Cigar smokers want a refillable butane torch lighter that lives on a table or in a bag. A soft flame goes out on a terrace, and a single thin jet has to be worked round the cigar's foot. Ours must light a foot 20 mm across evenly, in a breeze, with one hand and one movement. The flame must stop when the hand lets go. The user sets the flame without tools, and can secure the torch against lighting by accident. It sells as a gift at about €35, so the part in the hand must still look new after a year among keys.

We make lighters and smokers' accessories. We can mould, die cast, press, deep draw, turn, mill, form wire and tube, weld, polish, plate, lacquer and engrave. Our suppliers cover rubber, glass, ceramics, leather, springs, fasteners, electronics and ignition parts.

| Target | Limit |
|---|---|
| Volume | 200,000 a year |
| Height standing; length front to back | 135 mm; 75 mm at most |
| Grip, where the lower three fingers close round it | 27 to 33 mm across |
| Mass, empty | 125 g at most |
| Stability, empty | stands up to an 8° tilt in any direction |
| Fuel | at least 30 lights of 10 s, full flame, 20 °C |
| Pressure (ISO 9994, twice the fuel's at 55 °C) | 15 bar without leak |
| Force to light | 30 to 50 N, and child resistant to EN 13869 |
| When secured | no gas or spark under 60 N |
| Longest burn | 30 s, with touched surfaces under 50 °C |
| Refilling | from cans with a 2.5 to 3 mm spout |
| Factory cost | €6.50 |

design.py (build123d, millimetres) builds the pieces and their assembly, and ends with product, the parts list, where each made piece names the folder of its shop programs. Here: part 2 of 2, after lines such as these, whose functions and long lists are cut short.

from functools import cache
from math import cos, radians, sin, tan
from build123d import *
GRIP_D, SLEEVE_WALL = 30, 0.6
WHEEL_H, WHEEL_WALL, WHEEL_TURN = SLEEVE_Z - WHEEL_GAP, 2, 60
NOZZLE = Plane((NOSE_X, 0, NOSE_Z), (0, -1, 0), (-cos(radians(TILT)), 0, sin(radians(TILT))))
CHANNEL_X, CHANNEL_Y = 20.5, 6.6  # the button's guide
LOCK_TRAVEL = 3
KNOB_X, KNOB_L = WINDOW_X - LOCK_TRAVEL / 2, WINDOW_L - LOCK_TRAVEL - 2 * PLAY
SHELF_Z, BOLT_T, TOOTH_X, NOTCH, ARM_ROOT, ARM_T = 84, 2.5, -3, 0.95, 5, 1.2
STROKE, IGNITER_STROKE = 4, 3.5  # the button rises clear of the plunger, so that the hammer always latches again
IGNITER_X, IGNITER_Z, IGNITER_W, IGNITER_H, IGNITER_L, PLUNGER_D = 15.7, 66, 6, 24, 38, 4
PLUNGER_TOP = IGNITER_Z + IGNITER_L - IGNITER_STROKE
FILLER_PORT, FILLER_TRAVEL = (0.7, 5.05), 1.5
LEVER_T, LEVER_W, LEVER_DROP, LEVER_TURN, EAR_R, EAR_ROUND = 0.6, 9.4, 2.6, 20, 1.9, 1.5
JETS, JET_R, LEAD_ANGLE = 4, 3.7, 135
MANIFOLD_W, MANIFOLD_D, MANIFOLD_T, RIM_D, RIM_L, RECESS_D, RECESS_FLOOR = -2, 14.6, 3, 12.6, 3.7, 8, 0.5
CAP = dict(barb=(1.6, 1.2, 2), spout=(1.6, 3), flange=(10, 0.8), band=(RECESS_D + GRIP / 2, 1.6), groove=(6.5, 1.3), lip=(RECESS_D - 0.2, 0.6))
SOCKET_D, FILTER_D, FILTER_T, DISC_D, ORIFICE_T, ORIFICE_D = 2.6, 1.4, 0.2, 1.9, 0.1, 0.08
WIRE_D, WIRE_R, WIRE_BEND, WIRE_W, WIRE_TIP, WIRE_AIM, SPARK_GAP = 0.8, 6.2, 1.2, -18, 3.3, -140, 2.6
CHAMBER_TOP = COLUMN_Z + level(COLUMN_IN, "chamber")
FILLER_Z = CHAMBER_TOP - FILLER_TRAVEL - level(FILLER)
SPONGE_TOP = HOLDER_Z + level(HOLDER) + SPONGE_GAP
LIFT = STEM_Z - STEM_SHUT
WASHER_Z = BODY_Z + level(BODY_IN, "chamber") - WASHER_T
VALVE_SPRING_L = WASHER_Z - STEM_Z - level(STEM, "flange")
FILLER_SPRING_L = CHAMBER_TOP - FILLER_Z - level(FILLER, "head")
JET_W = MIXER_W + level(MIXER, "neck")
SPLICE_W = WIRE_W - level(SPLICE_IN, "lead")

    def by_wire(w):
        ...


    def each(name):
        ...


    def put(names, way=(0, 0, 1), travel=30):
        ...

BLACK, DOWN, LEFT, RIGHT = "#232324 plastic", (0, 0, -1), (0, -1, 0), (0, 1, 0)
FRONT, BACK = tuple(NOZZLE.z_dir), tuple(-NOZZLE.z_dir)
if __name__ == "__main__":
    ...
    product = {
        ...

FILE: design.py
        "stops": [
            {"joint": "release", "at": 0, "between": ["Igniter plunger-1", "Igniter-1"]},
            {"joint": "release", "at": STROKE, "between": ["Button-1", "Right shell-1"]},
            {"joint": "valve", "at": -LIFT, "between": ["Valve plug-1", "Valve seat-1"]},
            *[{"joint": "lock", "at": end, "between": ["Lock bolt-1", "Left shell-1"]} for end in (0, LOCK_TRAVEL)],
            *[{"joint": "flame", "at": end, "between": ["Flame wheel-1", "Tank-1"]} for end in (-WHEEL_TURN, WHEEL_TURN)],
            {"joint": "fill", "at": 0, "between": ["Filler stem-1", "Filler seal-1"]},
            {"joint": "fill", "at": FILLER_TRAVEL, "between": ["Filler stem-1", "Column-1"]},
        ],
        "limbs": [{"name": "detent", "of": "Lock bolt-1", "box": [(TOOTH_X - KNOB_X - 2, -6, -3), (ARM_ROOT - KNOB_X - 0.4, -1.9, 1)],
                   "at": (ARM_ROOT - 0.4, BOLT_T / 2 - CHANNEL_Y, SHELF_Z + 1.2), "axis": RIGHT, "range": [0, 7]}],
        "followers": [
            {"joint": "rock", "between": ["Gas lever-1", "Button-1"], "toward": -1},
            {"joint": "valve", "between": ["Stem clip-1", "Gas lever-1"], "toward": -1},
            {"joint": "detent", "between": ["detent", "Left shell-1"], "toward": -1},
        ],
        "springs": [
            {"copy": "Button spring-1", "from": ["frame", (IGNITER_X, 0, IGNITER_Z + IGNITER_H)], "to": ["button", (IGNITER_X, 0, PLUNGER_TOP)]},
            {"copy": "Valve spring-1", "from": ["stem", (0, 0, WASHER_Z - VALVE_SPRING_L)], "to": ["frame", (0, 0, WASHER_Z)]},
            {"copy": "Filler spring-1", "from": ["filler", (0, 0, CHAMBER_TOP - FILLER_SPRING_L)], "to": ["wheel", (0, 0, CHAMBER_TOP)]},
        ],
        "cables": [
            {"d": 1.2, "finish": "white plastic", "through": [  # igniter to electrode
                ["frame", (IGNITER_X, IGNITER_W / 2, 75.8), RIGHT], ["frame", (11, 5.3, 75.8), (-1, 0.6, 0)], ["frame", (4, 9, 76), (-1, 0.2, 0)],
                ["frame", (-2, 8, 83), (0, -0.3, 1)], ["frame", (5.6, 4.4, 99.5), (0.1, 0, 1)], ["frame", tuple(by_wire(SPLICE_W).position), FRONT],
                ["frame", tuple(by_wire(WIRE_W).position), FRONT]]},
            {"d": 1, "finish": "black plastic", "through": [  # return, soldered to the inlet cap
                ["frame", (IGNITER_X, IGNITER_W / 2, 73.8), RIGHT], ["frame", (11, 5.3, 73.8), (-1, 0.6, 0)], ["frame", (4, 9.5, 73.8), (-1, 0.2, 0)],
                ["frame", (-5, 8, 80), (-0.3, -0.3, 1)], ["frame", (-7, 3.5, 92), (0, -0.2, 1)],
                ["frame", tuple(NOZZLE.from_local_coords((-1.5, -3.3, MANIFOLD_W - RIM_L - CAP["flange"][1]))), FRONT]]},
        ],
        "spec": {
            "size": [None, GRIP_D, 121],
            "work": [{"drive": "release", "by": "finger", "out": "valve", "travel": 0.9}],
            "loads": [{"in": "Tank-1", "bar": 15}, {"on": "Button-1", "newtons": 60, "way": DOWN}, {"joint": "flame", "newton_metres": 1}],
            "hot": {**{jet: 250 for jet in each("Jet head")}, "Wick-1": 20, "Wick holder-1": 20, "Column-1": 20},  # the wick only lifts cold fuel
            "flows": [
                {"of": "butane", "bar": 7, "in": (0, 0, SPONGE_TOP + 1), "out": tuple(NOZZLE.from_local_coords((0, JET_R, JET_W + 3.7))),
                 "open": {"release": 0}, "shut": {"release": STROKE}, "bore": ORIFICE_D},
                {"of": "butane", "bar": 7, "in": (0, 0, FILLER_Z + 1), "out": (8, 0, 40), "open": {"fill": FILLER_TRAVEL}, "shut": {"fill": 0}, "bore": 0.6},
            ],
        },

        "order": [
            {"group": "adjuster", "steps": [
                {"put": ["Adjuster-1"]}, put("Adjuster O-ring-1", DOWN),
                {"group": "filler", "steps": [{"put": ["Filler stem-1"]}, put("Filler seal-1", DOWN)]}, put("@filler"), put("Filler spring-1"),
                put("Column-1"), put("Wick-1"), put("Wick holder-1"), put("Holder O-ring-1")]},
            {"group": "valve", "steps": [
                {"put": ["Valve body-1"]}, put("Stem O-ring-1", DOWN), put("Gland washer-1", DOWN),
                {"group": "stem", "steps": [{"put": ["Valve stem-1"]}, put("Valve plug-1", DOWN), put("Valve spring-1")]},
                put("@stem", DOWN), put("Valve seat-1", DOWN), put("Seat O-ring-1", DOWN), put("Sponge disc-1", DOWN), put("Stem clip-1", (-1, 0, 0))]},
            {"group": "tank", "steps": [
                {"put": ["Tank-1"]}, put("@adjuster", travel=70), put("Tank lid-1"), put("@valve"),
                put("Gas lever-1", (cos(radians(LEVER_TURN)), 0, -sin(radians(LEVER_TURN)))), put("Lever pin-1", LEFT)]},
            *[{"group": nipple, "steps": [{"put": [nipple]}, put(mesh, FRONT), put(disc, FRONT)]}
              for nipple, mesh, disc in zip(each("Nipple"), each("Filter"), each("Orifice disc"))],
            {"group": "cap", "steps": [{"put": ["Inlet cap-1"]}, put("Cap O-ring-1", FRONT)]},
            {"group": "cup", "steps": [{"put": ["Insulator-1"]}, put("Electrode tube-1", BACK)]},
            {"group": "hose", "steps": [{"put": ["Hose-1"]}, put("Ferrule-1", DOWN), put("Ferrule-2", FRONT)]},
            {"group": "burner", "steps": [
                {"put": ["Manifold-1"]}, put("@cap", BACK), *[put(f"@{nipple}", FRONT) for nipple in each("Nipple")], put(each("Mixing tube"), FRONT),
                put("Shroud-1", FRONT), put("@cup", FRONT, 40), put(each("Jet head"), FRONT), put("Electrode-1", FRONT, 45), put("Lead splice-1", BACK),
                put("Nozzle ring-1", FRONT), put("@hose", BACK)]},
            {"group": "works", "steps": [{"put": ["@tank"]}, put("@burner")]},
            {"group": "igniter", "steps": [{"put": ["Igniter-1", "Igniter plunger-1"]}, put("Button spring-1"), put("Button-1", travel=40)]},
            {"group": "left", "steps": [{"put": ["Left shell-1"]}, put("Lock bolt-1", RIGHT), put("Lock knob-1", LEFT)]},
            {"put": ["Right shell-1"]}, put("@works", LEFT), put("@igniter", LEFT), put("@left", LEFT),
            put("Screw-1", LEFT), put("Screw-2", RIGHT), put("Sleeve-1", DOWN, 80), put("Flame wheel-1", DOWN),
        ],
        "show": [
            {"move": {"release": STROKE}, "seconds": 0.6}, {"move": {"lock": LOCK_TRAVEL}, "seconds": 0.7}, {"move": {"lock": 0}, "seconds": 0.7},
            {"move": {"release": 0}, "seconds": 0.8}, {"light": True, "seconds": 0.4}, {"move": {"flame": -WHEEL_TURN}, "seconds": 1}, {"move": {"flame": 0}, "seconds": 1},
            {"move": {"release": STROKE}, "seconds": 0.6}, {"move": {"release": 0}, "seconds": 0.6},
        ],
    }
